We want a universal cylindrical grinder for repair shops and small toolrooms. They grind a roller one day and a tapered spindle with a bore the next, with one operator working by hand. It has to take shafts up to 300 mm diameter, 900 mm long and 120 kg between centres, and hold IT6. He should be able to size to 0.01 mm on the diameter. The stroke must run by itself at up to 3 m/min and turn round within 0.5 mm of the same place, because people grind up to shoulders. We also need long tapers up to 6 degrees a side, short chucked pieces swung as far as a square face, and bores up to 90 mm, all without moving to another machine.

Customers already own Morse 4 centres and arbors, and wheels of 400 x 50 mm with a 203 mm bore, rated for 35 m/s, which they wear down to 280 mm. Power is 400 V, three phases, 50 Hz, on a 25 A fuse. With every slide at the end of its travel the machine must stay inside 5 x 2.2 m of floor, and it must weigh under 4.5 tonnes with its oil in. It stands in coolant and grit for two shifts a day. EN ISO 16089 applies for safety.

We plan 200 a year at a middle price: cost counts, but nobody buys a grinder that doesn't hold size. We have the usual machine builder's shop, with turning, milling, grinding, gear cutting, sheet work, welding and painting. Foundries, forges, moulders, heat treaters, printing bureaus and the component catalogues are all within reach.

The designer's answer:

**What the work asks for**

A 120 kg shaft puts 590 N on each centre. On a 60-degree point that pushes the centre back with 590 x tan 30 = 340 N. A 900 mm shaft needs a stroke of about 1000 mm if the 50 mm wheel is to run off both ends, so I take 1100 mm, with 1000 mm between centres. The centres stand 180 mm above the table, which swings 360 mm. IT6 is mostly a matter of what turns and what slides, so that is where the money goes.

**The table travels, the wheel stays put**

A travelling wheelhead over a fixed table would shorten the swept length by about the stroke, 1.1 m. But a running wheel, its oil bath, its belts and a 66 kg motor would then reverse at every pass. With its way covers pushed in, a moving table takes 4.4 m, which the floor allows, so the table travels and the wheelhead only feeds in. The bed is a T: table ways in front, cross ways behind. Each pair is one flat and one V, so the V alone guides.

**Oil pushes the table and turns it round**

A ball screw with a servo would reach 3 m/min easily, but it adds a drive, a controller and a programmed stroke. Oil can move the table, the wheel's rapid approach and the tailstock, and lubricate the ways, all from one pump. A 63 mm cylinder with 25 mm rods has 2626 mm² of area, which gives 2.6 kN at 10 bar.

The rods are anchored to the bed and the barrel moves with the table. With a fixed barrel, the moving rods would reach at least 1710 mm from the middle, 295 mm past the bed's end. The oil enters through the hollow rods.

Two dogs set the stroke. A dog throws a lever, and the lever shifts a pilot spool 5 mm to each side of its middle. A cone on that spool closes the table's exhaust as it moves. Braking therefore depends on the table's position and not on time, which keeps the turning point nearly the same at any speed.

**A hundredth on the diameter, by hand**

The feed screw has a 4 mm lead. Sliding gears give 50/50 or 20/80, then 44/88, so one turn of the handwheel moves the slide 2 or 0.5 mm. With 200 ticks on the dial, a fine tick is 0.0025 mm, or 0.005 mm on the diameter. A 35 mm plunger at 10 bar pushes the nut with 960 N against one flank of the thread and takes up the play.

To load work, the wheel must go back without losing its size. Winding 50 mm by hand takes 25 turns. Instead a piston moves screw, nut and slide together by 50 mm, and returns them to a dead stop.

**A wheel axis that doesn't wander**

Precision ball bearings would be simpler to fit and need no oil bath, but the passing balls can show on the ground surface. I use two sets of three tilting bronze pads round 80 mm journals, in thin oil. The thrust ring at the pulley end locates the spindle. The other rides on a wave spring, so the shaft can lengthen as it warms.

The pulleys are 139 and 125 mm. Even at the motor's no-slip speed of 1500 r/min the wheel turns at 1668 r/min, which is 34.9 m/s on a new wheel.

**Work on two dead centres**

Between centres the work spindle is locked, and only the belt pulley with its drive plate turns, on its own bearings. Neither bearing error nor belt pull reaches the work. For a chuck, the lock screw moves to the drive plate and the spindle turns with it.

The tailstock's spring has a rate of about 13 N/mm (4.5 mm wire, 29.5 mm mean diameter, 12 coils). Its screw sets 340 to 690 N at half the quill's stroke. A pedal draws the quill back with oil, which leaves both hands for the shaft.

**Tapers and bores**

An upper table swivels on the lower one from -3 to +7 degrees. An M16 screw moves it 890 mm from the pivot, so one turn is 2/890 rad, or about 8 minutes of arc. The workhead swivels 90 degrees and the wheelhead 30 each way. A 10,000 r/min internal spindle hangs on an arm that swings down in front of the wheelhead. A sensor on the wheelhead sees whether the arm is up, and lets only one wheel motor run.

**Grit, coolant and fragments**

Telescopic covers shield the table's ways, and a concertina and a folded sheet the cross ways. Gutters in the table lead the coolant back to the bed. Two windowed doors ride on the table, and opening one stops work and coolant. The wheel runs in a hood of 4.76 mm plate, with a 1.9 mm dome over the spindle's end. Its 6.35 mm visor slides back to stay 5 mm off the wheel from 400 down to 280 mm.

**Making 200 a year**

Bed, tables, slide and heads are sand-cast in GJL-300. At this volume the patterns pay, and iron damps better than a weldment. The process asks for 1 degree of draft, 4 mm of stock on machined faces, and openings through which the cores can be cleared. The bed has 18 mm walls and 14 mm ribs. It is cast ways down, for sound iron where it slides, then stress-relieved, machined and scraped.

The valve block is continuous-cast bar, which is dense enough for crossing oil ways. Spools and plugs are nitrided and ground to 0.03 mm clearance. Gears are hobbed from C45. Guards and cabinets are laser-cut, folded and welded, which needs no tooling; the hood's dome is spun over a mandrel.

Motors, belts, rolling bearings, pump, filter, seals, hoses, switchgear, centres and the internal spindle cartridge are bought. So are the loose pieces that come in a box: a 160 mm chuck on a Morse 4 flange, its draw bar and a grinding quill.

**Order of assembly**

Level the bed, then fit the cross feed and slide while its rear is open from above. The table cylinder, tables and covers follow. Most gears and the valve block go on the front before the apron closes over them. The wheelhead gets its spindle and bearings on a clean bench and is lowered on; hood, wheel, motors and the internal arm follow. Then come workhead, tailstock, steadies and dresser, doors and console, and last the cabinets, wiring and oil.

**Check against the brief**

- *300 x 900 mm:* met once steadies and dresser are off the table, with 360 mm swing and 1000 mm between centres. With the rapid piston forward, a new wheel backs off to 186 mm from the work axis.
- *120 kg:* missed for an end-heavy shaft. One with its weight near the middle is held, once the tailstock screw is set up: screwed right in, the spring still gives about 490 N with the quill fully out, against 340 N. An end-heavy shaft could push the centre back with up to 1180 x tan 30 = 680 N and fall. The quill needs a clamp that holds this, and its place in the tailstock has to be worked out.
- *IT6:* to be tested.
- *0.01 mm on the diameter:* the dial gives 0.005 mm a tick; the slide's response is to be tested.
- *3 m/min:* needs 7.9 l/min of the pump's 16. Line losses with cold oil are to be tested.
- *Turning point within 0.5 mm:* estimated at 0.3 mm over the speed range, to be tested.
- *Tapers of 6 degrees:* met one way, with 7. The other way gives 3, so the piece is turned end for end. With a wheel worn to 280 mm, the wheelhead meets the tailstock at 6 degrees if the small end is under about 60 mm. Can the buyer keep a wheel of at least 340 mm, 280 + 60, for these?
- *Square faces:* missed. The workhead swings the full 90 degrees, but its bare nose then stands 21 + 245 = 266 mm behind the work axis, and a new wheel backs off only to 186 mm. Swivelled 30 degrees, the wheelhead carries the wheel about 190 mm further back, and the workhead would then stand at 60. Whether chuck and hood clear each other there, and how large a face the 50 mm wheel covers, has to be worked out.
- *Bores to 90 mm:* missed. Chuck and grinding quill are in the box, but the flat belt has no guard, and isn't supplied without one. It needs one over both pulleys, with a switch that stops the motor when it opens. Its shape, which must let the arm swing, has to be worked out.
- *Morse 4, wheel bore, 35 m/s, wear to 280 mm:* met, at 34.9 m/s and with the wheel's axis coming to 140 mm from the work axis, half of 280, but for plain centres in the tailstock. The quill is closed behind its socket and releases only centres with a draw-off thread. To drive out the plain ones customers own, quill, pressure screw and star knob need a through hole. One of 6.5 mm would leave 1.4 mm of wall in the screw's neck, so the screw's end has to be worked out.
- *Coolant and grit, two shifts:* the ways are covered and wiped; their wear is to be tested.
- *25 A fuse:* met in steady running, at 11.5 + 2 + 0.4 + 5 + 0.4 = 19.3 A. Starting the wheel motor is to be tested.
- *Floor:* depth met, at about 1900 mm. Length met by 10 mm at worst: it is 2 x (550 + 1035 + 630) = 4430 mm with the inner way covers pushed in, and 4430 + 2 x 280 = 4990 mm if they are left pulled out. Slots for 300 mm would make that 5030 mm. With 280 mm the covers still reach 1035 + 630 + 280 - 550 = 1395 mm from the middle, 20 mm past the end of the ways.
- *4.5 t:* met on the estimate, 3.7 t plus about 0.15 t of oil.
- *EN ISO 16089:* missed, as long as the internal belt's guard, a wheel brake and the doors' full interlock are wanting. The wheel has no brake and runs on after a stop. It needs one, with a torque to be worked out that won't loosen the wheel's nut. The rest is to be tested, above all the hood against a burst wheel.
- *Middle price:* not costed.

Some places are tight. Fully forward, the wheelhead passes the tailstock by about 6 mm. A hand could be crushed there. An open door already keeps the wheel from being sent forward, but it must also stop the table and an approach under way, hold both after it shuts until they are started again, and still let the wheel draw back. The valves for this have to be worked out. Swivelled 30 degrees one way, its motor deck meets the pump cabinet in the last 77 mm of forward travel. The cabinet must move along the bed, by a distance to be worked out. The way oil is held to 0.4 bar because the table would float at an estimated 0.6.

The model that follows still lacks the quill's clamp and through hole, the reach for square faces, the internal belt with its guard, the wheel's brake, the doors' valves and the pump cabinet's new place. All of them hold up its release.

design.py (build123d, millimetres) builds the pieces and their assembly, and ends with product, the parts list, where each made piece names the folder of its shop programs. Its other words: bodies: what moves as one, the first standing still; joins: how the copies of a body hold; joints: a tree, each at 0 in the pose drawn; stops: copies that meet at the end of a range; loops: pins that close a linkage; couples: gears, screws, belts and cables; followers: pushed along until they touch; springs: their two ends; order: each copy with the way it comes from, and how far; show: about six seconds of the product at work; along: threaded on before the wire is fixed; slings: cloth or cord fast to two bodies; yearly: how many are made in a year; spec: the ratings, loads, sizes and flows of such a product; drives: what moves each axis; tools: tool points with their payload; harnesses: wires and cables with their ends, holds and runs, cut to length; fills: oil, gas, sand, potting or vacuum in a vessel, not drawn. Part 1 of 13:

FILE: design.py
"""Universal cylindrical grinder, 320 x 1000: hydraulic table, swivelling heads, swing-down internal spindle."""

from functools import cache
from math import acos, atan2, cos, degrees, dist, hypot, pi, radians, sin, sqrt, tan

from build123d import *


# ---------------------------------------------------------------- Sizes
# x = 0 is the middle of the bed, y = 0 its front face. Pairs are (from, to).

RUN, PRESS, LIGHT_PRESS, FLOAT = 0.04, 0.05, 0.03, 0.2  # running clearance and interference on a diameter; end float
THIN, SHEET, PLATE, MOTOR_PLATE_THICK = 1.9, 2.66, 4.76, 19.05  # stock gauges
FELT, RUBBER = 6, 2  # wipers and flat gaskets
DRAFT, STOCK, BORING_STOCK = 1, 4, 6  # on cast walls, in degrees; on cast faces that are machined; on the diameter of a cored bore
PIN_FIT, IRON_FIT, LAPPED = 0.02, 0.01, 0.03  # holes for dowel pins are reamed under size, less for thin pins in cast iron; clearance of valve plugs and spools
PITCH = {3: 0.5, 4: 0.7, 5: 0.8, 6: 1, 8: 1.25, 10: 1.5, 12: 1.75, 16: 2, 20: 2.5}
CLEARANCE = {3: 3.4, 4: 4.5, 5: 5.5, 6: 6.6, 8: 9, 10: 11, 12: 13.5, 16: 17.5, 20: 22}
HEXAGONS, BOLT_HEADS = {6: 10, 8: 13, 10: 16, 12: 18, 16: 24, 20: 30, 30: 46}, {8: 5.3, 10: 6.4, 12: 7.5, 16: 10}
BEARINGS = {6014: (70, 110, 20), 7210: (50, 90, 20), 7004: (20, 42, 12)}
CLINCH_NUTS = {4: (5.4, 7.9, 2), 6: (8.7, 11, 4)}  # shank, body, height
SHAFT_D, BUSH_D, BUSH_LENGTH, HUB_D, PIN_D = 20, 26, 25, 36, 6
BACKLASH = 0.16
HEAD_ROOM = 2  # degrees by which the slot for a swivel bolt's head runs past that for its shank
MT4_D, MT4_TAPER, MT4_SHANK, CENTRE_NOSE = 31.267, 0.0519, 102.5, 55  # Morse 4
T_SLOTS = {10: (17, 7.5, 18), 14: (24, 9.5, 24)}  # DIN 650: head room wide and high, floor
V_BELTS = {"SPZ": (8.5, 2, 11, 12), "SPA": (11, 2.75, 13.75, 15)}  # datum width, rim above it, groove depth, pitch
# IEC frames: foot holes across and along, shoulder to first holes, hole, shaft, its length, key, body diameter and length
IEC = {80: (125, 100, 50, 10, 19, 40, 6, 156, 245), 100: (160, 140, 63, 12, 28, 60, 8, 196, 330), 132: (216, 140, 89, 12, 38, 80, 10, 260, 395)}
KEY_RISE = {3.175: 1.4, 4: 1.5, 6: 2.5, 8: 3, 10: 3}  # DIN 6885: how far a key stands above its shaft
PUSH_FIT = 0.02  # off a keyed shaft end and its key
DRIVE_FIT, MOTOR_RECESS = 0.1, 130.15  # oversize of bought plugs that are driven in; seat of the B5 spigot
PLUG_SWELL, PLUG_LENGTH = 1.0025, 5.5  # of an expander plug, once its ball is pressed home
SEAL_FIT, SEAL_WALL = 0.3, 1.1  # DIN 3760: a lip seal's oversize in its seat, and the thickness of its wall

# Bed
BED_HALF, BED_DEPTH, BED_SOLE, BED_STEP, BED_TOP = 1415, 560, 5, 372, 762
BED_INSET, BED_WALL, BED_RIB = 8, 18, 14  # wall and ribs
RIBS_X = (-1130, -880, -430, 0, 540, 880, 1130)  # the bays from -430 to 880 and those of the rear bed hold the oil
NOTCH_X, NOTCH_Z = 1375, 730
FLAT_WAY_Y, VEE_WAY_Y, VEE_HALF, OIL_GUTTER = (40, 120), 350, 35, ((18, 36), (BED_TOP - 10, BED_TOP))
TROUGH_Y, TROUGH_FLOOR, GUTTER_Y, GUTTER_FLOOR = (135, 290), 655, (395, 542), 700  # the gutter reaches in under the table's rear edge
CROSS_X, REAR_HALF, REAR_END = 380, 340, 1330  # rear bed
CROSS_WAY_Z, CROSS_WAY_X, CROSS_VEE_HALF, SLIDE_HALF = 790, 205, 26, 255
LIFT_X, LIFT_Z, LIFT_D = 990, 234, 80
OIL_GLASS, GLASS_SEAT = (592, 182), (74, 4)  # on the wheelhead its flange is sunk, and so clears the tailstock
DRAIN_X, DRAIN_D, CLEANOUT, HAND_HOLE = -260, 47.8, (-215, 300), (1318, 535)  # the drain is G1 1/2
WEDGE = (150, 90, 45)
VALVE_WINDOWS, CLEANOUT_SIZE = (((130, 435), (230, 80)), ((-58, 435), (86, 80)), ((295, 572), (100, 110))), (250, 84)  # the third lets an arm in to the way oil tees
CORE_HOLES = [((x, BED_DEPTH / 2), (150, 200)) for x in (-1255, -1005, -740, 1005, 1255)]  # in the sole of the dry bays
CROSS_FRONT, CROSS_WELL = 446, (280, BED_DEPTH + 120, REAR_END - 150)  # the nut bracket runs in the well
UNDER_FLAT, UNDER_VEE, UNDER_DECK = 734, 706, 760  # undersides of the ways
RETURN_X, RETURN_Z, RETURN_TUBE = -200, (80, 475), (40, 5)  # the return pipe dips under the oil
WAY_OIL_X, CROSS_OIL_Y, OIL_GROOVE, FLANK_GROOVE = 300, 850, (4, 1.5), 5
VEE_TIP, VEE_ROOT = 9, 5  # half the flat on a sliding V, and half the channel under it
VEE_DRAINS = [*((x, VEE_WAY_Y, BED_TOP - VEE_HALF) for x in (-300, 750)), *((CROSS_X - CROSS_WAY_X, y, CROSS_WAY_Z - CROSS_VEE_HALF) for y in (700, 1200))]  # into the tank
MAIN_HOSE, CLIP_BAND = 18, 1  # the hoses that carry the whole flow of the table or the pump are 18 across
TROUGH_HOSE, CLIPS_X = (174, TROUGH_FLOOR + CLIP_BAND + MAIN_HOSE / 2), (-1150, -780, -410, -40, 290, 720, 1150)
ROD_ELBOW_DROOP, SUCTION_SWEEP = 28, (20, 25, 30)  # the elbow's neck, radius and tail

# Table, about the swivel pivot on the lower table's top
TABLE_X, PIVOT_Y, TABLE_TOP = -200, 230, 855
TABLE_HALF, TABLE_WIDTH, TABLE_THICK, TABLE_STROKE = 1035, 440, 90, 1100
DOG_SLOT_Z, DOGS_X, CLAMP_R = 810, (-215, 198), 994
SWIVEL_HALF, SWIVEL_WIDTH, SWIVEL_THICK, TONGUE_R, TONGUE = 930, 220, 65, 965, 20
SWIVEL_RANGE, SWIVEL_STOP_R, PIVOT_D, PIVOT_ENDS = (-3, 7), 300, 50, (-35, 22)
CLAMP_ANGLE, SCALE_R, LABEL = sum(SWIVEL_RANGE) / 2, 951, 1.21  # the clamps stand in the middle of the swing
SCALE_TICKS = [(CLAMP_ANGLE - k / 6, 14 if k == 0 else 8 if k % 6 == 0 else 6 if k % 3 == 0 else 4) for k in range(6 * SWIVEL_RANGE[0], 6 * SWIVEL_RANGE[1] + 1)]  # angle and length
ADJUSTER_X, ADJUSTER_Y, ADJUSTER_Z, ADJUSTER_POST_Y = 890, 40 - PIVOT_Y, 17, 140
LEDGE, LEDGE_SOLE, TABLE_GUTTER = 25, -48, ((-930, 860), (130, 200), -40)
FRONT_GUTTER, END_GUTTER, CROSS_CHANNEL, CHANNEL_FLOOR = ((-216, -166), -18), (956, 980), (440, 60), -26  # across the table, with its floor; along it; place and width
VEE_GROOVES_X, TABLE_GROOVE_HALF = range(-900, 901, 150), 975
SCUPPERS, SCUPPER = [(x, 184) for x in (-700, -600, -500)], (28, 24, 73, 0.07)  # they never pass over the cross ways; diameter, bore, length, interference
COVER_LENGTH, COVER_TOP, COVER_HEIGHT = 630, 840, 76
INNER_LENGTH, INNER_TRAVEL, INNER_OUT = 560, 280, 275  # pulled out at both ends, the covers keep the machine within 5 m
TRAY_END, OIL_LID = 1740, (-105, -100)
CYLINDER_Y, CYLINDER_Z, CYLINDER_BORE, ROD_D, PISTON_LENGTH = 240, 715, 63, 25, 60
PISTON_RISER, PISTON_FLUTE = (7, 10), (8, 26)  # diameter and distance from the piston's middle; width and floor
CAP_SPIGOT, CAP_LENGTH, ANCHOR_X = 15, 45, 1270
ROD_SEAL, SEAL_LIP = (4, 6.3), 5  # ISO 5597: depth and width of a rod seal's closed groove; the wall that takes the seal's thrust
BARREL_HALF = (TABLE_STROKE + PISTON_LENGTH) / 2 + CAP_SPIGOT
RACK_Y, RACK_HEIGHT, RACK_GAPS, RACK_MODULE, RACK_PINION = (141, 163), 25, (-122, 59), 2, 18

# Splash guard
GUARD_X, GUARD_FRONT, GUARD_TOP = (-928, 858), -45, 932
RAIL_TOP, RAIL_WEB, RAIL_SCREW_Z, RAIL_STOP, TRAY_FRONT = 970, 20, 921, 13, GUARD_FRONT + SHEET - PLATE
DOOR_WIDTH, DOOR_Y, DOOR_FOOT, DOOR_CREASE, DOOR_SLOPE, DOOR_LEAN = 715, -43, 934, 186, 334, 18
WINDOW, WINDOW_R, WINDOW_X, WINDOW_UP, GASKET = (558, 282), 55, 308, 174, 10
HANDLE_X, HANDLE_Z, HANDLE_SPAN = 120, 148, 120
SHOE_X, SHOE_SCREWS_X, SHOE_SCREW_Z = (5, 410), (60, 390), 21
SHOE_TOP, DOOR_BEAM, BEAM_SCREWS = RAIL_TOP + 9 - DOOR_FOOT, (40, 20, 2), ((100, 230, 360), 9.5)  # box tube; its screws along the door and behind the leaf
DOOR_RIBS_X, DOOR_RIB, DOOR_RIB_ENDS = (8, 709), (34, 26, 7), (SHOE_TOP + DOOR_BEAM[1], 270)  # behind the upright edges; depth at foot, crease and tip; height of the foot, reach up the slope

# Apron
APRON_X, APRON_Z, APRON_DEPTH, APRON_WALL = (-402, 608), (375, 760), 130, 12
PANEL_X, PANEL_Z = (-141, 313), (478, 675)
TRAVERSE_AXIS, TRAVERSE_WHEEL_D = (-270, 637), 262
FEED_AXIS, FEED_WHEEL_D = (440, 620), 274
WHEEL_HUB, WHEEL_FACE, WHEEL_RIM, WHEEL_PIN, DIAL_WEB = 146, 200, 32, 161, (150, 157)  # ahead of the bed's face
TRAVERSE_MODULE, TRAVERSE_TEETH = 1.5, (15, 72, 18, 72)  # 5.9 mm a turn
FEED_MODULE, COARSE_TEETH, FINE_TEETH, FINAL_TEETH, FEED_LEAD = 2, (50, 50), (20, 80), (44, 88), 4  # 2 or 0.5 mm a turn
PINION_Z, LAYSHAFT_AXIS, SCREW_Z, SHIFT, SHIFT_PIN = 690, (500, 540), 595, 22, 71  # one pair of change gears parts 2 before the other meets
SHIFT_KNOB = WHEEL_FACE - 3 + SHIFT
TRAVERSE_HUB, LAYSHAFT_HUBS = (10, 30), ((FLOAT, 16), (44, 58), (64, 78))
GEARS = {  # module, teeth, and where they lie ahead of the bed's face
    "Traverse shaft": (TRAVERSE_MODULE, TRAVERSE_TEETH[0], (50, 80 - FLOAT)), "Idler gear": (TRAVERSE_MODULE, TRAVERSE_TEETH[1], (51, 63)),
    "Idler pinion": (TRAVERSE_MODULE, TRAVERSE_TEETH[2], (29, 43)), "Traverse gear": (TRAVERSE_MODULE, TRAVERSE_TEETH[3], (TRAVERSE_HUB[1], 42)),
    "Rack pinion": (RACK_MODULE, RACK_PINION, (-RACK_Y[0] - 18, -RACK_Y[0] + 1)),
    "Change pinion": (FEED_MODULE, FINE_TEETH[0], (56, 66)), "Fine gear": (FEED_MODULE, FINE_TEETH[1], (34, LAYSHAFT_HUBS[1][0])),
    "Change gear": (FEED_MODULE, COARSE_TEETH[0], (76, 88)), "Coarse gear": (FEED_MODULE, COARSE_TEETH[1], (LAYSHAFT_HUBS[2][1], APRON_DEPTH - APRON_WALL - BUSH_LENGTH - FLOAT)),
    "Final pinion": (FEED_MODULE, FINAL_TEETH[0], (LAYSHAFT_HUBS[0][1], 30)), "Final gear": (FEED_MODULE, FINAL_TEETH[1], (LAYSHAFT_HUBS[0][1], 30)),
}
GEAR_SEATS, GEAR_KEY = {"Idler gear": 20, "Change gear": 30}, (4, 10)
IDLER_BORE, IDLER_BODY, IDLER_FLOOR, IDLER_STEM, IDLER_SHIFT, IDLER_SEAL, IDLER_CLIP = 20, 32, -30, 12, 15, -20, 63 + FLOAT
DETENT_BALL, DETENT_DEPTH = 4, 0.8
# Coil springs: wire, outside diameter, active coils, free and fitted length
SPRINGS = {"Pedal spring": (2, 23, 4, 46, 29), "Idler spring": (1.6, 17, 10, 70, 51.1), "Detent spring": (0.5, 3.8, 7, 11, 8.3), "Quill spring": (4.5, 34, 12, 135, 110)}
IDLER_SPRING = (APRON_DEPTH - APRON_WALL - SPRINGS["Idler spring"][4], APRON_DEPTH - APRON_WALL)
DIAL_TICKS, DIAL_LOCK_R, DIAL_LOCK_TURN = 200, 53, 160
START_VALVE, RAPID_VALVE, WAY_OIL_VALVE = (-53, 620), (199, 634), (199, 547)
THROTTLES = ((15, 620), (-96, 570), (58, 570))  # table speed, left and right dwell
START_ANGLE, RAPID_ANGLE, LEVER_THROW, LEVER_TILT, KNOB_THROW = 147, 63, 55, 70, 120
BLOCK_X, BLOCK_Z, BLOCK_DEPTH, PLUG_FLOOR, START_FLOOR = (-125, 235), (515, 680), 100, 56, 44
REVERSER_X, REVERSER_Y, REVERSER_Z, REVERSER_THROW, REVERSER_HUB = 94, -20, 705, 7, 29.5
BOOT_WINDOW, BOOT_FOLD = (52, 28), 14
# The pilot opens to the reversing spool after its lap; its braking cone shuts the exhaust a little later, so the table can't stall
PILOT_LAP, BRAKE_LAG, BRAKE_PORTS, BRAKE_NECKS, BRAKE_CONE = 2, 0.4, (123, 155, 175), (116, 184), 6
PILOT_X, PILOT_Z, PILOT_D, MAIN_SPOOL_X, MAIN_SPOOL_Z, MAIN_SPOOL_D, SPOOL_PITCH = 15, 660, 16, 55, 595, 20, 20
SPOOL_LEVEL, GALLERY_LEVEL, EXHAUST_LEVEL, PLUG_LEVEL, BYPASS_LEVEL, GALLERY_Z = -REVERSER_Y, 42, 57, 72, 85, 648
PORT_D, PORT_PITCH, PORT_DEPTH, HOSE_TAIL, ELBOW_RISE = 13.16, 1.337, 12, 24, 14  # ISO 228 G1/4
PLUG_D, PLUG_STOP_R, PLUG_SEAL, MAIN_SPOOL_STROKE = 18, 15, -8.7, 8
PEDAL_SPOOL_D, PEDAL_SEAL, ROD_JOINT, PEDAL_SPRING = 14, 4, 234, (35, 35 + SPRINGS["Pedal spring"][4])
PEDAL_X, PEDAL_HALF, PEDAL_HOOD_TOP, PEDAL_PIVOT, PEDAL_ROD_Y, PEDAL_THROW = 304, 155, 175, (-14, 55), -50, 12

# Console
CONSOLE_X, CONSOLE_WIDTH, CONSOLE_BACK, CONSOLE_FOOT = 903, 423, -94, 708  # the dogs' levers pass 31 behind it, which spares a finger
CONSOLE_DEPTH, CONSOLE_HEIGHT, CONSOLE_LEDGE, CONSOLE_FRONT = 268, 278, 48, 58
CONSOLE_SIDE = ((0, 0), (0, CONSOLE_HEIGHT), (-CONSOLE_LEDGE, CONSOLE_HEIGHT), (-CONSOLE_DEPTH, CONSOLE_FRONT), (-CONSOLE_DEPTH, 0))
ARM_X, ARM_Y, ARM_Z, ARM_TUBE, ARM_FLANGE = 898, -230, 420, 80, 9.53
BUTTON_X, BUTTON_ROWS, DIAL_POT, KEYPAD = (-154, -103, -52, -1), (28, -70), (61, 32), (139, -23)

# Heads
WORK_Y, CENTRE_HEIGHT, BETWEEN_CENTRES = 260, 180, 1000
AXIS_Z = TABLE_TOP + SWIVEL_THICK + CENTRE_HEIGHT
SLOT_Y, FOOT = PIVOT_Y - WORK_Y, 25  # the table's T-slot, from the work axis; thickness of what is clamped to it
WORKHEAD_X, WORKHEAD_BODY, WORKHEAD_HALF, WORK_NOSE = -900, (-152, 110), 125, 245
WORK_MOTOR_Z, WORK_BELT_X, WORK_PULLEYS, WORK_BOLT_R, WORK_SWIVEL = 260, 148, (63, 200), 95, 90
WORK_PIVOT, SHIMS = (sum(WORKHEAD_BODY) / 2, 0), 2  # shims under each foot of the motor
WORKHEAD_TOP, WORKHEAD_ROOM, WORKHEAD_NECK = WORK_MOTOR_Z - 100 - SHIMS * THIN - MOTOR_PLATE_THICK, ((-100, 80), (-103, 103), (-75, 100)), ((-78, 66), (-85, 85))  # cored from the top
NUT_NICHE, NICHE_FLOOR = ((WORK_PIVOT[0], FOOT - CENTRE_HEIGHT + 42), (110, 44)), 72  # for the swivel nuts
WORK_COVER_X, WORK_COVER_Z = 196, (-124, 127, 345)
PLATE_D, DRIVER_R = 220, -92
WORK_BEARING, PULLEY_BEARINGS, LIVE_LOCK = (85, 105), (128, 148), (45, 226)
CENTRE_THREAD, CENTRE_NUT = (5, 22), (36, 52, 14)  # DIN 807: the nut draws the centre out of its socket
TAIL_LENGTH, QUILL_OUT, QUILL_D, QUILL_PISTON_D, QUILL_STEP, QUILL_END, QUILL_STROKE = 266, 15, 60, 70, 122, 230, 30
TAIL_PIVOT, TAIL_LEVER_RISE = (215, -56), 10
QUILL_ARM_Z, QUILL_PIN, QUILL_SPRING, QUILL_SEALS = (-51, -37), (-QUILL_STROKE / 2, 56), (130, 130 + SPRINGS["Quill spring"][4]), (45, 138)
KEY_SCREW, KEY_SEAT_D, QUILL_KEYWAY = (7, 23, 6), 17, 29  # DIN 925 M10: its dog's diameter, lengths of thread and dog; its countersink; the keyway's floor
TAIL_BOSS, TAIL_LEVER_LENGTH, STAR_KNOB = 42, 208, 290
TAIL_BACK, LEAD_IN = 46, 4  # behind the work axis; length of the cone that squeezes an O-ring into its bore
QUILL_RELIEFS = ((QUILL_D + 3, 84), (QUILL_PISTON_D + 3, 180))  # wider than the quill's rings from here back, past the oil port and the arm's slot
TAIL_BARREL = ((TAIL_BACK, -72, 8), (TAIL_BACK, 24, 10), (24, 62, 10), (-30, 62, 10), (-110, -22, 8), (-110, -50, 8), (-80, -72, 8))
STEADY_X, STEADY_WIDTH, STEADY_ANGLES, STEADY_TOWER, STEADY_LUG, STEADY_REACH = -362, 36, (90, 210, 315), 130, 56, 30
OPEN_STEADY_X, OPEN_STEADY_HALF, OPEN_STEADY_REAR, OPEN_STEADY_SCREWS = -505, 38, -45, (0, -112)
OPEN_STEADY_PARTING, JAW_PIVOT, STEADY_JAW_HALF, JAW_TURNS, JAW_SWING, STEADY_TIP = 30, (-80, -30), 5, 13, 18, (16, 50)  # work from 16 to 60 in the open steady
DRESSER_X, DRESSER_Y, DRESSER_SEAT, DRESSER_D, DRESSER_DISC, DRESSER_FOOT, DIAMOND_SHANK = 265, -15, -135, 110, 30, ((-65, 84), 55), 12
DIAMOND = (-70, 30)  # from the pivot: the point stands 15 behind the work axis, and a new wheel clears the disc

# Wheelhead, about the spindle's axis over the middle of the cross slide
WHEEL_Y, WHEEL_PIVOT, SLIDE_TOP, SLIDE_Y = 640, 260, 870, (-210, 310)
INFEED_RANGE, RAPID_STROKE, HEAD_SWIVEL, HEAD_BOLT_R = (-190, 56), 50, 30, 140  # 140 to 386 from the work axis: a wheel worn to 280 reaches it, a new one grinds 370
SCREW_D, NUT_Y, PLUNGER_Z, PLUNGER_D, PLUNGER_BORE, BACKLASH_THREAD = 36, 100, 658, 35, (-194, 156), 45
PLUNGER_LENGTH, PLUNGER_CROWN, PLUNGER_EYE = 348, (16, 2), (12, 9.5)  # its stud's shoulder of 10 x 10 is loose in the nut bracket's eye
SLEEVE_Y, SCREW_KEY_Y = (470, 600), 580
SLIDE_NOSE, SLIDE_SPIGOT, SLIDE_GROOVES_Y = (SLIDE_Y[0] + 50, -30), (80, 20), range(-120, 281, 80)  # the way cover folds up under the nose
SKIRT, SLIDE_LIP = 24, (2, 12, 10)  # how far the way cover hangs below the ways; gap, reach and drop of the slide's lip on the wheel's side
RAPID_BORE, RAPID_MOUTH, RAPID_ROD, RAPID_SPIGOT, RAPID_NOSE, RAPID_SEALS = 90, 92, 60, 70, 1226, (8, 97)
CUSHION, CUSHIONS = 8, ((80, 0.08), (60, 0.16))  # length; front and rear: bore and clearance, which slow the slide to about 10 mm/s
HEAD_HALF, HEAD_FRONT, HEAD_BACK, HEAD_TOP, HEAD_BORE = 230, -86, 150, 88, 135  # at full infeed its front passes 6 behind the tailstock
JOURNAL_D, SEAL_D, PAD_X, PAD_ANGLES, THRUST_X = 80, 60, 170, (30, 150, 270), 210
# The thrust ring at the pulley locates the spindle; a wave spring presses the other on, and yields as the spindle warms
THRUST_RING, THRUST_SPRING, THRUST_SEAT, THRUST_PIN, THRUST_GROOVES = (100, 8), (66, 80, 5), 2, (0, 45), (0, 60, 120)
SHOULDERS_X = (THRUST_SPRING[2] - THRUST_SEAT - THRUST_X, THRUST_X)
PAD_BALL = (15.875, 61)  # diameter, distance from the axis
WHEEL_D, WHEEL_WIDTH, WHEEL_BORE, WHEEL_X = 400, 50, 203, -310
TAPER_D, TAPER_LENGTH, TAPERS_X = 58, 70, (-262, 275)  # 1:5
HOOD_X, HOOD_TOP, NOZZLE_Y, COCK_Z = (-378, -246), 249, -200, 64
HOOD_RIM = ((-225, 152), (-225, HOOD_TOP), (110, HOOD_TOP), (230, 120), (230, -110), (125, -220), (40, -220))
HOOD_POSTS = ((-75, 218), (100, 220), (205, -100))
WORN_WHEEL_D, VISOR_GAP, VISOR_LIP, VISOR_THICK, VISOR_LEG = 280, 5, 105, 6.35, 132
VISOR_Y = [-round(sqrt((d / 2 + VISOR_GAP) ** 2 - VISOR_LIP ** 2)) for d in (WHEEL_D, WORN_WHEEL_D)]  # at a new wheel and at a worn one
WHEEL_MOTOR, WHEEL_BELT_X, WHEEL_PULLEYS = (275, 560, 140), 311, (139, 125)  # 1600 r/min under load; idle at most 1668, which is 34.9 m/s
MOTOR_DECK, MOTOR_PLATE_SIZE, PULLEY_KEY = WHEEL_MOTOR[2] - 132 - MOTOR_PLATE_THICK, (228, 290), (22.5, TAPERS_X[1] + 24)
BLOTTER, FLANGE_D, WEIGHT_TRACK, WEIGHT_R = 0.5, 260, WHEEL_WIDTH / 2 + 11, 112
PULLER_HOLES = [Pos(x, 0, WHEEL_WIDTH / 2 + 8) for x in (-55, 55)]  # M10, for the puller that draws the hub off its taper
BELT_GUARD_X, BELT_GUARD = (265, 385), ((-82, -104), (670, 58), (670, 266), (-82, 104))
BELT_POSTS = ((170, 42), (400, 100))
HINGE, BRACKET_X, LUGS_X, BRACKET_SWING = (-80, 130), (-212, 0), ((-180, -146), (-62, -28)), 110
HINGE_D, HINGE_EYE_D = 25, 26  # the eye under the pin's head is the wider, and lets its press land through
HEEL_STOP, HEEL_GAP, HEEL_STOP_SEAT = (-140, 47), 9, (24, 1.5)  # the stop screw's place on the wheelhead's front, how far it stands out, and its spot face
INTERNAL_AXIS, CARTRIDGE_D = (-230, -130), 70  # from the hinge, lowered
INTERNAL_MOTOR, INTERNAL_PULLEYS = (5, 110, 355), (162, 46)  # 2840 to 10000 r/min
SPRING_R, SPRING_WIRE, SPRING_X, SPRING_COILS, SPRING_LEGS = 30, 8, (-140, -68), 8, (54, 58)
LATCH_PIVOT, LATCH_THROW, LATCH_NOSE, LATCH_LEAD = (-220, 72), 8, 118, 40
HEAD_FOOT, HEAD_INDEX_R, HEAD_INDEX_ANGLE = 30, 189, 166
# Swivel scales: radii of the edge that is read and of the other, first and last tick, degrees to spare at each end
DEGREE_SCALES = {"Workhead scale": ((178, 196), (-42, 38), 1), "Wheelhead scale": ((174, 156), (HEAD_INDEX_ANGLE - HEAD_SWIVEL, HEAD_INDEX_ANGLE + HEAD_SWIVEL), 4)}
LAMP_X, LAMP_JOINTS, LAMP_AIM = -319, ((0, 137), (-131, 373), (-337, 426)), 224

# Cabinets on the bed's back: middle, width, depth, height
CABINET_FOOT, SWITCH_CABINET, PUMP_CABINET = 300, (-890, 700, 280, 662), (890, 300, 330, 678)
PUMP_Y, PUMP_FLANGE_Z, PUMP_SEAM = 170, 330, (PUMP_CABINET[1] / 2, 30)
GROMMET = (26, 36, 42)  # bore for the suction hose, groove, flange
CABINET_LIP, SILL, DOOR_LEAF, DOOR_STANDOFF = 30, 45, (SWITCH_CABINET[1] - 36, SWITCH_CABINET[3] - 30), 20
VENT, SOCKET_D = 92, 44  # cut-outs in the switch cabinet's sides

# Switchgear: x and y on the gear plate as seen from the door, z toward the door
GEAR_PLATE_SIZE, GEAR_PLATE_GAP = ((-315, 315), (70, 632)), 22
BRANCHES = ("Wheel", "Internal", "Pump", "Coolant", "Work", "Control")  # each has a column: breaker, contactor, terminals
MODULE, POLE_PITCH, WAY_PITCH, POWER_Z, CONTROL_Z = 45, 10, 7, 38, 51
COLUMNS = {name: -215 + MODULE * k for k, name in enumerate((*BRANCHES, "Safety"))}
BREAKER, CONTACTOR, TERMINALS = (570, 90), (440, 78), (265, 48)  # height of the rail, and of what stands on it
DUCT_Y, DUCT_SIZE, DUCT_PITCH = 350, (450, 40, 60), 15
INVERTER_AT, INVERTER_SIZE, EARTH_BAR_AT, EARTH_PITCH = (205, 520), (110, 180, 160), (225, 125), 12
BOARD_AT, BOARD_SIZE, BOARD_HOLES, BOARD_SPACER = (115, 240), (180, 100, 1.6), (170, 88), 30
BOARD_PROP = (-8, 27)  # a fifth spacer, beside the fuses
BOARD_PLUGS = {  # place along the edge, upper (1) or lower (-1) edge, nets from pin 1 on
    "J1": (-30, 1, "+24V 0V"), "J2": (-60, 1, "OUTER 0V INNER 0V PUMP 0V COOL 0V PUMP 0V"), "J3": (0, 1, "+24C 0V S11 S12 S21 S22 +24C SAFE"), "J4": (45, 1, "+24L 0V RUN COM"),
    "J5": (-64, -1, "+24L 0V +24C RAISED 0V"), "J6": (-35, -1, "+24C FORWARD 0V LOCK 0V 0V"), "J7": (12, -1, "S11 S12 S21 S22 0V SAFE P1 PUMP W1 WHEEL READY AUTO WORK COOL"),
    "J8": (60, -1, "+24C DOORS DOORS SHUT"),
}

# Cable ways
GLAND_HEXAGONS, GLAND_LENGTH, GLAND_NUT, CONDUIT = {12: 17, 16: 19, 20: 24, 25: 29, 32: 36, 40: 46}, 24, 5, (23, 31)
SUPPLY_CABLE, WHEEL_CABLE, MOTOR_CABLE, SENSOR_CABLE = 11.5, 9.6, 8.5, 4.5
TABLE_BUNDLE, HEAD_BUNDLE, BED_BUNDLE, CONSOLE_BUNDLE, DOOR_BUNDLE = 16.5, 17.5, 19.5, 14.5, 8
GLANDS = {"Supply gland": (25, SUPPLY_CABLE), "Table gland": (25, TABLE_BUNDLE), "Console gland": (25, CONSOLE_BUNDLE), "Bed gland": (32, BED_BUNDLE),
          "Conduit gland": (40, CONDUIT[1]), "Wheel motor gland": (20, WHEEL_CABLE), "Motor gland": (16, MOTOR_CABLE)}  # thread, and what it closes on
TIE_HEIGHT, TIE_STUD, HANGERS_X, HANGER_Z, HANGER_SIZE = 7, 9, (-780, -360, -60, 760), 410, (12, 100)
CABLE_GROOVE_X, RAIL_TIES_X = -900, (-700, -500, -250, 0)
CHAIN_Y, CHAIN_R, CHAIN_SECTION, CHAIN_WALL, CHAIN_LINKS, CHAIN_END = 500, 75, (52, 28), 3, 28, -940
CHAIN_TRAY = ((-1150, -100), (462, BED_DEPTH - 1))
# Terminal boxes: motor frame, place along it, length, width, height over the motor's body, angle from its top
TERMINAL_BOXES = {"Wheel": (132, -150, 110, 110, 55, -90), "Internal": (80, -100, 80, 80, 45, -90), "Pump": (80, -100, 80, 80, 45, 180),
                  "Work": (100, -158, 84, 96, 52, 0), "Fan": (100, -270, 56, 62, 52, 0)}
BOX_LID = 3
SENSOR_SET = 1.5  # the bracket sensor is screwed forward to 1 off the bracket on its rest, and still sees it when it lies on the latch
LOCK_CAM, SOLENOID_ANGLE, SENSOR_ANGLE, LOCK_Z, LOCK_STROKE = (20, 13, 6.35), 205, 285, 6, 5  # cam: lobe and hub radius, thickness

# ---------------------------------------------------------------- Places

RIGHT, LEFT, BACK, FRONT, UP, DOWN = (1, 0, 0), (-1, 0, 0), (0, 1, 0), (0, -1, 0), (0, 0, 1), (0, 0, -1)
SIDES = (-1, 1)
CUT = Mode.SUBTRACT


def aim(at, way, spin=0):
    """A place whose z axis points along way, turned about it by spin."""
    way = Vector(way).normalized()
    across = Vector(0, 1, 0) if abs(way.X) > 0.9 else Vector(1, 0, 0)
    return Location(Plane(at, across - way * across.dot(way), way)) * Rot(0, 0, spin)


def polar(r, angle):
    return r * cos(radians(angle)), r * sin(radians(angle))


def circle_of(d, count, z, start=45):
    return [(*polar(d / 2, start + 360 * k / count), z) for k in range(count)]


def grid(xs, ys, zs):
    return [(x, y, z) for x in xs for y in ys for z in zs]


def spaced(first, last, count):
    return [first + (last - first) * k / (count - 1) for k in range(count)]


def about(middle, width):
    return middle - width / 2, middle + width / 2


def on_front(at, ahead=0, spin=0):
    """On an axis square to the bed's front at (x, z), pointing at the operator."""
    return aim((at[0], -ahead, at[1]), FRONT, spin)


def raised(places, *heights):
    """Each place moved along its own z axis, to each of the heights."""
    return [place * Pos(0, 0, z) for z in heights for place in places]


def under_feet(frame):
    """From a motor's shaft shoulder to the middle of its soles."""
    return Pos(-IEC[frame][2] - IEC[frame][1] / 2, 0, -frame)


def meshed(at, spin, teeth, other_at, other_teeth):
    """The angle at which a gear's teeth fall into those of the gear at `at`."""
    line = degrees(atan2(other_at[1] - at[1], other_at[0] - at[0]))
    return line + 180 + (180 - (spin - line) * teeth) / other_teeth


BED = Location()
WEDGES = [*(Pos(s * (BED_HALF - 120), y, 0) * Rot(0, 0, 90 - 90 * s) for s in SIDES for y in (100, 460)),
          *(Pos(x, BED_DEPTH - 120, 0) * Rot(0, 0, 90) for x in (-520, -60, 800)),
          *(Pos(CROSS_X + s * 240, REAR_END - 120, 0) * Rot(0, 0, 90) for s in SIDES)]
LIFT_COVERS = [on_front((s * LIFT_X, LIFT_Z), -BED_INSET) for s in SIDES]
DATA_PLATE, WARNING_PLATE = on_front((-1170, 576)), on_front((1259, 640))
TRAYS = [Pos(s * NOTCH_X, TABLE_WIDTH / 2, NOTCH_Z) * Rot(0, 0, 90 - 90 * s) for s in SIDES]
CLEANOUT_SEATS = [aim((CLEANOUT[0], BED_DEPTH - BED_INSET, CLEANOUT[1]), BACK), aim((HAND_HOLE[0], BED_DEPTH, HAND_HOLE[1]), BACK, 90)]
CLEANOUT_COVERS = raised(CLEANOUT_SEATS, RUBBER)
HOSE_CLIPS = [Pos(x, TROUGH_HOSE[0], TROUGH_FLOOR) for x in CLIPS_X]
DRAIN, OIL_DRAIN = aim((DRAIN_X, BED_DEPTH, GUTTER_FLOOR + 25), BACK), aim((CLEANOUT[0], BED_DEPTH - BED_INSET, BED_SOLE + BED_WALL + 15), BACK)

TABLE = Pos(TABLE_X, PIVOT_Y, TABLE_TOP)
PISTON = aim((0, CYLINDER_Y, CYLINDER_Z), RIGHT)
RODS = [aim((s * PISTON_LENGTH / 2, CYLINDER_Y, CYLINDER_Z), (s, 0, 0)) for s in SIDES]
ANCHORS = [Pos(s * ANCHOR_X, CYLINDER_Y, CYLINDER_Z) * Rot(0, 0, 90 - 90 * s) for s in SIDES]
CYLINDER_CAPS = [Pos(TABLE_X + s * BARREL_HALF, CYLINDER_Y, CYLINDER_Z) * Rot(0, 0, 90 - 90 * s) for s in SIDES]
CAP_AXES = [place * aim((0, 0, 0), RIGHT) for place in CYLINDER_CAPS]
SWIVEL_CLAMPS = [TABLE * Rot(0, 0, turn + CLAMP_ANGLE) * Pos(CLAMP_R, 0, 0) for turn in (180, 0)]
CLAMP_DOWELS = [Pos(28, s * 16, 0) for s in SIDES]  # under the right clamp, which is the scale's index
ADJUSTER_BLOCK = TABLE * Pos(ADJUSTER_X, ADJUSTER_Y, 0)
ADJUSTER = ADJUSTER_BLOCK * aim((0, 0, ADJUSTER_Z), BACK)
SWIVEL_SCALE = TABLE * Pos(0, 0, TONGUE)
TABLE_WIPERS, TABLE_WIPER_PLATES = ([TABLE * Pos(s * (TABLE_HALF + x), 0, 0) for s in SIDES] for x in (FELT / 2, FELT + THIN / 2))
COVERS = {s: Pos(TABLE_X + s * TABLE_HALF, TABLE_WIDTH / 2, COVER_TOP) for s in SIDES}
INNER_COVERS = {s: COVERS[s] * Pos(s * (COVER_LENGTH + out), 0, -SHEET - 0.3) for s, out in zip(SIDES, (0, INNER_OUT))}
DOGS = {s: on_front((x, DOG_SLOT_Z)) for s, x in zip(SIDES, DOGS_X)}
DOG_SCREWS = [DOGS[s] * aim((s * 22, -16, 18), (s, 0, 0)) for s in SIDES]
GUARD = Pos(TABLE_X, 0, TABLE_TOP)
RAIL = Pos(TABLE_X, GUARD_FRONT + SHEET, RAIL_TOP)
DOORS = Pos(TABLE_X, DOOR_Y, DOOR_FOOT)
DOOR_BEAMS = [DOORS * Pos(0, THIN + DOOR_BEAM[0] / 2, SHOE_TOP + DOOR_BEAM[1] / 2) * Rot(0, 90 - 90 * s, 0) for s in SIDES]
DOOR_PANE = Pos(0, 0, DOOR_CREASE) * Rot(90 - DOOR_LEAN, 0, 0)
WINDOWS = [DOORS * DOOR_PANE * Pos(s * WINDOW_X, WINDOW_UP, -THIN / 2) for s in SIDES]
HANDLES = [DOORS * aim((s * HANDLE_X, 0, HANDLE_Z), FRONT) for s in SIDES]

APRON = on_front((0, 0))
IDLER_AXIS = (TRAVERSE_AXIS[0] + TRAVERSE_MODULE * sum(TRAVERSE_TEETH[:2]) / 2, TRAVERSE_AXIS[1])
PINION_AXIS = (IDLER_AXIS[0] - sqrt((TRAVERSE_MODULE * sum(TRAVERSE_TEETH[2:]) / 2) ** 2 - (PINION_Z - IDLER_AXIS[1]) ** 2), PINION_Z)
IDLER_SPIN = meshed(PINION_AXIS, 90, TRAVERSE_TEETH[3], IDLER_AXIS, TRAVERSE_TEETH[2])
PINION, IDLER = on_front(PINION_AXIS, spin=90), on_front(IDLER_AXIS, spin=IDLER_SPIN)
TRAVERSE = on_front(TRAVERSE_AXIS, spin=205 + (meshed(IDLER_AXIS, IDLER_SPIN, TRAVERSE_TEETH[1], TRAVERSE_AXIS, TRAVERSE_TEETH[0]) - 205) % 24)
RACK = Pos(PINION_AXIS[0], sum(RACK_Y) / 2, PINION_Z + RACK_MODULE * RACK_PINION / 2)
SCREW_AXIS, FEED_SPIN = (CROSS_X, SCREW_Z), 79.5  # here the teeth of both change pairs line up
LAYSHAFT_SPIN = meshed(FEED_AXIS, FEED_SPIN, COARSE_TEETH[0], LAYSHAFT_AXIS, COARSE_TEETH[1]) + 3 * 360 / COARSE_TEETH[1]
FEED, LAYSHAFT = on_front(FEED_AXIS, spin=FEED_SPIN), on_front(LAYSHAFT_AXIS, spin=LAYSHAFT_SPIN)
FEED_SHAFT = on_front(SCREW_AXIS, spin=meshed(LAYSHAFT_AXIS, LAYSHAFT_SPIN, FINAL_TEETH[0], SCREW_AXIS, FINAL_TEETH[1]))
FEED_SCREW = FEED_SHAFT * Rot(180, 0, 0)  # its z is the machine's y
SCREW_BEARINGS = raised([FEED_SCREW], *(RAPID_NOSE + k * BEARINGS[7004][2] for k in range(3)))  # the pair, and its locknut
GEAR_KEYS = {name: aim((0, d / 2 + KEY_RISE[4] - GEAR_KEY[0], sum(GEARS[name][2]) / 2), BACK, 90) for name, d in GEAR_SEATS.items()}
DETENT = aim((DETENT_DEPTH - (10 - RUN + DETENT_BALL) / 2, 0, WHEEL_PIN), LEFT)
APRON_DOWELS = [on_front((x, APRON_Z[0] + 22)) for x in (APRON_X[0] + 22, APRON_X[1] - 22)]
RACK_DOWELS = [RACK * aim((x, -11, 14), BACK) for x in (-615, 225)]
BUSHES = [place * Pos(0, 0, z) for place, z in ((FEED_SHAFT, -BUSH_LENGTH), (LAYSHAFT, -BUSH_LENGTH), (TRAVERSE, 80), (TRAVERSE, WHEEL_HUB - FLOAT - BUSH_LENGTH),
                                                (FEED, 95), (FEED, WHEEL_HUB - FLOAT - BUSH_LENGTH), (LAYSHAFT, APRON_DEPTH - APRON_WALL - BUSH_LENGTH))]
FEED_INDEX = on_front(FEED_AXIS, APRON_DEPTH, 25) * Pos(FEED_WHEEL_D / 2 + 9, 0, 0)
VALVE_BLOCK = on_front((sum(BLOCK_X) / 2, sum(BLOCK_Z) / 2))
SPOOLS = [aim((sum(BLOCK_X) / 2, REVERSER_Y, z), RIGHT) for z in (PILOT_Z, MAIN_SPOOL_Z)]
VALVE_CAPS = [aim((x, REVERSER_Y, (PILOT_Z + MAIN_SPOOL_Z) / 2), (s, 0, 0), 90 - 90 * s) for s, x in zip(SIDES, BLOCK_X)]
LEVERS = [on_front(START_VALVE, BLOCK_DEPTH, START_ANGLE), on_front(RAPID_VALVE, BLOCK_DEPTH, RAPID_ANGLE)]
KNOBS, POINTERS = ([on_front(at, BLOCK_DEPTH, spin) for at, spin in zip((*THROTTLES, WAY_OIL_VALVE), spins)] for spins in ((90, 180, 180, 270), (160, 160, 160, 275)))
METERING_SLIT, METERING_SLITS = 1, [Rot(0, 0, turn) * Pos(6.5, 0, PLUG_LEVEL - BLOCK_DEPTH) for turn in (45, 225)]  # width, and the middles of their floors
FINE_GROOVE, GROOVE_SAW, FINE_ORIFICE = 0.4, 20, 1  # the metering plug's grooves and their cutter; its fixed restrictors
GROOVE_DEPTHS = ((-15, 0.8), (45, 0.32), (105, 0.06))  # at angles round the plug
GROOVE_PATHS = [[polar((PLUG_D + GROOVE_SAW) / 2 - depth, turn + angle) for angle, depth in GROOVE_DEPTHS] for turn in (0, 180)]
KNOB_SEAT = Pos(0, 0, APRON_DEPTH - BLOCK_DEPTH + 4)
LEVER_SOCKET = Pos(0, 0, 14) * Rot(0, LEVER_TILT, 0) * Pos(0, 0, 19)
REVERSER = on_front((REVERSER_X, REVERSER_Z))
PANEL = on_front((sum(PANEL_X) / 2, sum(PANEL_Z) / 2), APRON_DEPTH)
REVERSER_PLATE, BLEED_PLATE = Pos(REVERSER_X, -64, APRON_Z[1]), Pos(-64, -74, APRON_Z[1])
BLEED_VALVE, LEVER_BOOT = BLEED_PLATE * Pos(0, 0, THIN), Pos(REVERSER_X, REVERSER_Y, APRON_Z[1])
PEDAL_HOOD, PEDAL = Pos(PEDAL_X, BED_INSET, 0), Pos(PEDAL_X, *PEDAL_PIVOT)
PEDAL_ROD, PEDAL_VALVE = Pos(PEDAL_X, PEDAL_ROD_Y, PEDAL_PIVOT[1]), Pos(PEDAL_X, PEDAL_ROD_Y, 395)
PEDAL_STROKE = (PEDAL_PIVOT[0] - PEDAL_ROD_Y) * tan(radians(PEDAL_THROW))
PILOT_STROKE = (REVERSER_Z - PILOT_Z - 4) * sin(radians(REVERSER_THROW))

ARM, CONSOLE = Pos(ARM_X, 0, ARM_Z), Pos(CONSOLE_X, CONSOLE_BACK, CONSOLE_FOOT)
DESK = CONSOLE * Pos(0, -(CONSOLE_DEPTH + CONSOLE_LEDGE) / 2, (CONSOLE_HEIGHT + CONSOLE_FRONT) / 2) * Rot(45, 0, 0)
BUTTONS = [DESK * Pos(x, y, THIN) for y in BUTTON_ROWS for x in BUTTON_X] + [DESK * Pos(*DIAL_POT, THIN)]

WORKHEAD = Pos(WORKHEAD_X, WORK_Y, AXIS_Z)
WORK_AXIS, WORK_SCALE = WORKHEAD * aim((0, 0, 0), RIGHT), WORKHEAD * Pos(*WORK_PIVOT, FOOT - CENTRE_HEIGHT)
WORK_MOTOR = WORKHEAD * Pos(WORKHEAD_BODY[1], 0, WORK_MOTOR_Z)
WORK_MOTOR_SEAT = WORK_MOTOR * under_feet(100) * Pos(0, 0, -SHIMS * THIN)
MOTOR_SHIMS = [WORK_MOTOR_SEAT * Rot(0, 0, turn) * Pos(0, IEC[100][0] / 2, k * THIN) for k in range(SHIMS) for turn in (0, 180)]
WORK_COVERS, SHAFT_END = WORK_AXIS * Pos(0, 0, WORK_COVER_X), aim((0, 0, 0), RIGHT)
LIVE_LOCKS = [aim((s * LIVE_LOCK[0], 0, LIVE_LOCK[1]), (s, 0, 0)) for s in SIDES]  # seats in the drive plate for the spindle's lock screw; two, for balance
WORK_POSTS = [(s * 104, z) for z in (-100, 100, 160, 310) for s in SIDES]
TAILSTOCK = Pos(WORKHEAD_X + WORK_NOSE + BETWEEN_CENTRES + 2 * CENTRE_NOSE + QUILL_OUT, WORK_Y, AXIS_Z)
TAIL_AXIS, TAIL_SHAFT = TAILSTOCK * aim((0, 0, 0), RIGHT), TAILSTOCK * Pos(*TAIL_PIVOT, 0)
CENTRES = [WORK_AXIS * Pos(0, 0, WORK_NOSE), TAIL_AXIS * aim((0, 0, -QUILL_OUT), DOWN)]
TAIL_LEVER = Pos(0, 0, 66) * Rot(0, 90 - TAIL_LEVER_RISE, 0) * Pos(0, 0, 19)
OILER, TAIL_PORT, QUILL_KEY = Pos(104, -92, 4), Pos(93, 0, 62), Pos(190, 0, QUILL_KEYWAY + 0.5 + sum(KEY_SCREW[1:]))
CROSS_PINS = [(TRAVERSE, WHEEL_PIN), (PINION, sum(TRAVERSE_HUB) / 2), *((LAYSHAFT, sum(hub) / 2) for hub in LAYSHAFT_HUBS), (FEED_SHAFT, sum(LAYSHAFT_HUBS[0]) / 2),
              (TAIL_SHAFT * Rot(0, 0, 90), TAIL_BOSS + 9), (TAIL_SHAFT, sum(QUILL_ARM_Z) / 2)]
STEADY, OPEN_STEADY, DRESSER = (Pos(x, WORK_Y, AXIS_Z) for x in (STEADY_X, OPEN_STEADY_X, DRESSER_X))
STEADY_JAWS = [*(STEADY * aim((0, *polar(30, a)), (0, *polar(1, a))) for a in STEADY_ANGLES), *(OPEN_STEADY * aim((0, STEADY_TIP[0] - STEADY_REACH, z), FRONT) for z in OPEN_STEADY_SCREWS)]
STEADY_NUTS = [*(STEADY * aim((0, *polar(STEADY_TOWER, a)), (0, *polar(1, a))) for a in STEADY_ANGLES), *(OPEN_STEADY * aim((0, -STEADY_TOWER, z), FRONT) for z in OPEN_STEADY_SCREWS)]
JAW_STUD, DRESSER_ARM = aim((STEADY_JAW_HALF, *JAW_PIVOT), LEFT), DRESSER * Pos(0, DRESSER_Y, DRESSER_SEAT)
DRESSER_HANDLE, DRESSER_LOCK = Pos(0, -78, 90), aim((0, -PIVOT_D / 2 - STEADY_LUG - 14, 12), FRONT)
STEADY_HINGE, STEADY_FORK, STEADY_LATCH_Y = (104, 12), (14.4, 86), -108

SLIDE = Pos(CROSS_X, WHEEL_Y + WHEEL_PIVOT, SLIDE_TOP)
FEED_NUT = Pos(CROSS_X, WHEEL_Y + WHEEL_PIVOT + NUT_Y, SCREW_Z)
PLUNGER, PLUNGER_STUD = (FEED_NUT * aim((0, -40, PLUNGER_Z - SCREW_Z), way) for way in (FRONT, BACK))

SCREW_THREAD = [FEED_NUT.position.Y + travel + s * 40 for s, travel in zip(SIDES, INFEED_RANGE)]
RAPID = aim((CROSS_X, REAR_END, SCREW_Z), BACK)
BACKLASH_CYLINDER, PLUNGER_PORT = aim((CROSS_X, BED_DEPTH, PLUNGER_Z), BACK), aim((0, 0, PLUNGER_BORE[0] - 20), DOWN, 220)
CORE_PLUG, CORE_PLUG_D = aim((CROSS_X, REAR_END, PLUNGER_Z), BACK), 48  # shuts the way of the bar that threads the backlash cylinder's seat
SLIDE_COVER = SLIDE * Pos(0, SLIDE_Y[1], -10)
SLIDE_WIPERS = [SLIDE * Pos(0, y + s * FELT / 2, 0) for s, y in zip(SIDES, (SLIDE_NOSE[0], SLIDE_Y[1]))]
SLIDE_WIPER_PLATE = SLIDE * Pos(0, SLIDE_Y[1] + FELT + THIN / 2, 0)
NUT_OIL_WAY = aim((SLIDE_HALF, NUT_Y, -62), RIGHT)
HEAD = Pos(CROSS_X, WHEEL_Y, AXIS_Z)
HEAD_SCALE, HEAD_INDEX = SLIDE * Pos(0, 0, HEAD_FOOT), SLIDE * Rot(0, 0, HEAD_INDEX_ANGLE) * Pos(HEAD_INDEX_R, 0, 0)
SPINDLE = HEAD * aim((0, 0, 0), RIGHT)
BELT_COVER = SPINDLE * Pos(0, 0, BELT_GUARD_X[1])
HEAD_ENDS = [HEAD * aim((s * HEAD_HALF, 0, 0), (s, 0, 0)) for s in SIDES]
PADS = [HEAD * aim((s * PAD_X, 0, 0), (0, *polar(1, a))) for s in SIDES for a in PAD_ANGLES]
WHEEL = HEAD * aim((WHEEL_X, 0, 0), LEFT)
LID_SEAT = HEAD * Pos(85, 40, HEAD_TOP)
HEAD_LID, HEAD_DRAIN = LID_SEAT * Pos(0, 0, RUBBER), HEAD * aim((HEAD_HALF, 104, -100), RIGHT)
WEIGHTS, SPINDLE_KEY = [WHEEL * Rot(0, 0, 15 + 120 * k) * Pos(0, 0, WEIGHT_TRACK) for k in range(3)], aim((0, *PULLEY_KEY), BACK, 90)
OIL_GLASSES = [on_front(OIL_GLASS, -BED_INSET), HEAD * aim((62, HEAD_FRONT + GLASS_SEAT[1], 34), FRONT)]
FEED_PLATES = [on_front((430, 420), APRON_DEPTH), Pos(240, -88, APRON_Z[1]), HEAD * aim((125, HEAD_FRONT, -18), FRONT)]
MAIN_MOTOR, SMALL_MOTOR = HEAD * Pos(WHEEL_MOTOR), HEAD * Pos(INTERNAL_MOTOR)
MOTOR_PLATE, PEDESTAL = MAIN_MOTOR * under_feet(132), SMALL_MOTOR * under_feet(80)
HINGE_AXIS = HEAD * aim((0, *HINGE), RIGHT)
BRACKET = HEAD * Pos(0, *HINGE) * Rot(-BRACKET_SWING, 0, 0)
SPRING_END = 130 - BRACKET_SWING
SPRING_PITCH = (SPRING_X[1] - SPRING_X[0]) / (SPRING_COILS + SPRING_END / 360)
SPRING_ROOTS = [Rot(0, 0, turn) * aim((SPRING_R, 0, z), (0, s, 0)) for s, turn, z in zip(SIDES, (0, SPRING_END), SPRING_X)]
SPRING_TIPS = [tuple((root * Pos(0, 0, leg)).position) for root, leg in zip(SPRING_ROOTS, SPRING_LEGS)]
CARTRIDGE = BRACKET * aim((0, *INTERNAL_AXIS), RIGHT)
LATCH = HEAD * aim((LATCH_PIVOT[0], HEAD_FRONT, LATCH_PIVOT[1]), FRONT)
HEEL_SEAT = HEAD * aim((HEEL_STOP[0], HEAD_FRONT + HEEL_STOP_SEAT[1], HEEL_STOP[1]), FRONT)
COCK, LAMP = HEAD * Pos(WHEEL_X, NOZZLE_Y, HOOD_TOP), HEAD * Pos(LAMP_X, 0, HOOD_TOP)
LAMP_PIVOTS = [LAMP * Pos(x, 0, z) for x, z in LAMP_JOINTS]

SWITCH_BOX, PUMP_BOX = (Pos(size[0], BED_DEPTH, CABINET_FOOT) for size in (SWITCH_CABINET, PUMP_CABINET))
SWITCH_DOOR = SWITCH_BOX * aim((0, SWITCH_CABINET[2] + DOOR_STANDOFF, SWITCH_CABINET[3] / 2 - 12), BACK, 180)
DOOR_HINGES = [SWITCH_BOX * Pos(-SWITCH_CABINET[1] / 2 + 11, SWITCH_CABINET[2] + 9, z) for z in (110, 530)]
DOOR_LOCK = SWITCH_DOOR * Pos(-SWITCH_CABINET[1] / 2 + 62, 0, 0)
MAIN_SWITCH = SWITCH_BOX * aim((-SWITCH_CABINET[1] / 2, 225, 400), LEFT)
GEAR_PLATE = SWITCH_BOX * aim((0, GEAR_PLATE_GAP, 0), BACK, 180)
PUMP_COVER = PUMP_BOX * aim((0, PUMP_CABINET[2], PUMP_CABINET[3] / 2 - 22), BACK, 180)
PUMP = PUMP_BOX * aim((0, PUMP_Y, PUMP_FLANGE_Z), DOWN)
GAUGE = PUMP_BOX * aim((70, -2 * THIN, PUMP_CABINET[3] - 24), FRONT)

# ---------------------------------------------------------------- Oil circuit
# Drillings of the valve block, by the line that they form: the face that each enters, its diameter, where it ends
# (x, height, distance ahead of the bed) and its port, if it isn't plugged.

TOP, UNDER, SOLE, FACE = BACK, FRONT, DOWN, UP
DWELL_Z, BYPASS_Z, JUMP_Z = THROTTLES[1][1], (550, 656), 612
EXHAUSTS_Z, BRAKED_Z, BRAKED_LEVEL = (599, 615), 586, 62
PILOT_PORTS, MAIN_PORTS = ([x + k * SPOOL_PITCH for k in range(-2, 3)] for x in (PILOT_X, MAIN_SPOOL_X))
# When the pilot is thrown, the reversing spool drives the oil ahead of it out through a jump port, unthrottled, until its end land covers that: it has then shut
# the table's lines, and the table stands. The rest leaves through the dwell throttle. Oil enters the other end through a check valve, past that end's throttle.
JUMP_PORTS, JUMP_LAP, CHECK_VALVE = (PILOT_PORTS[1], 152), 6, (6, 8)
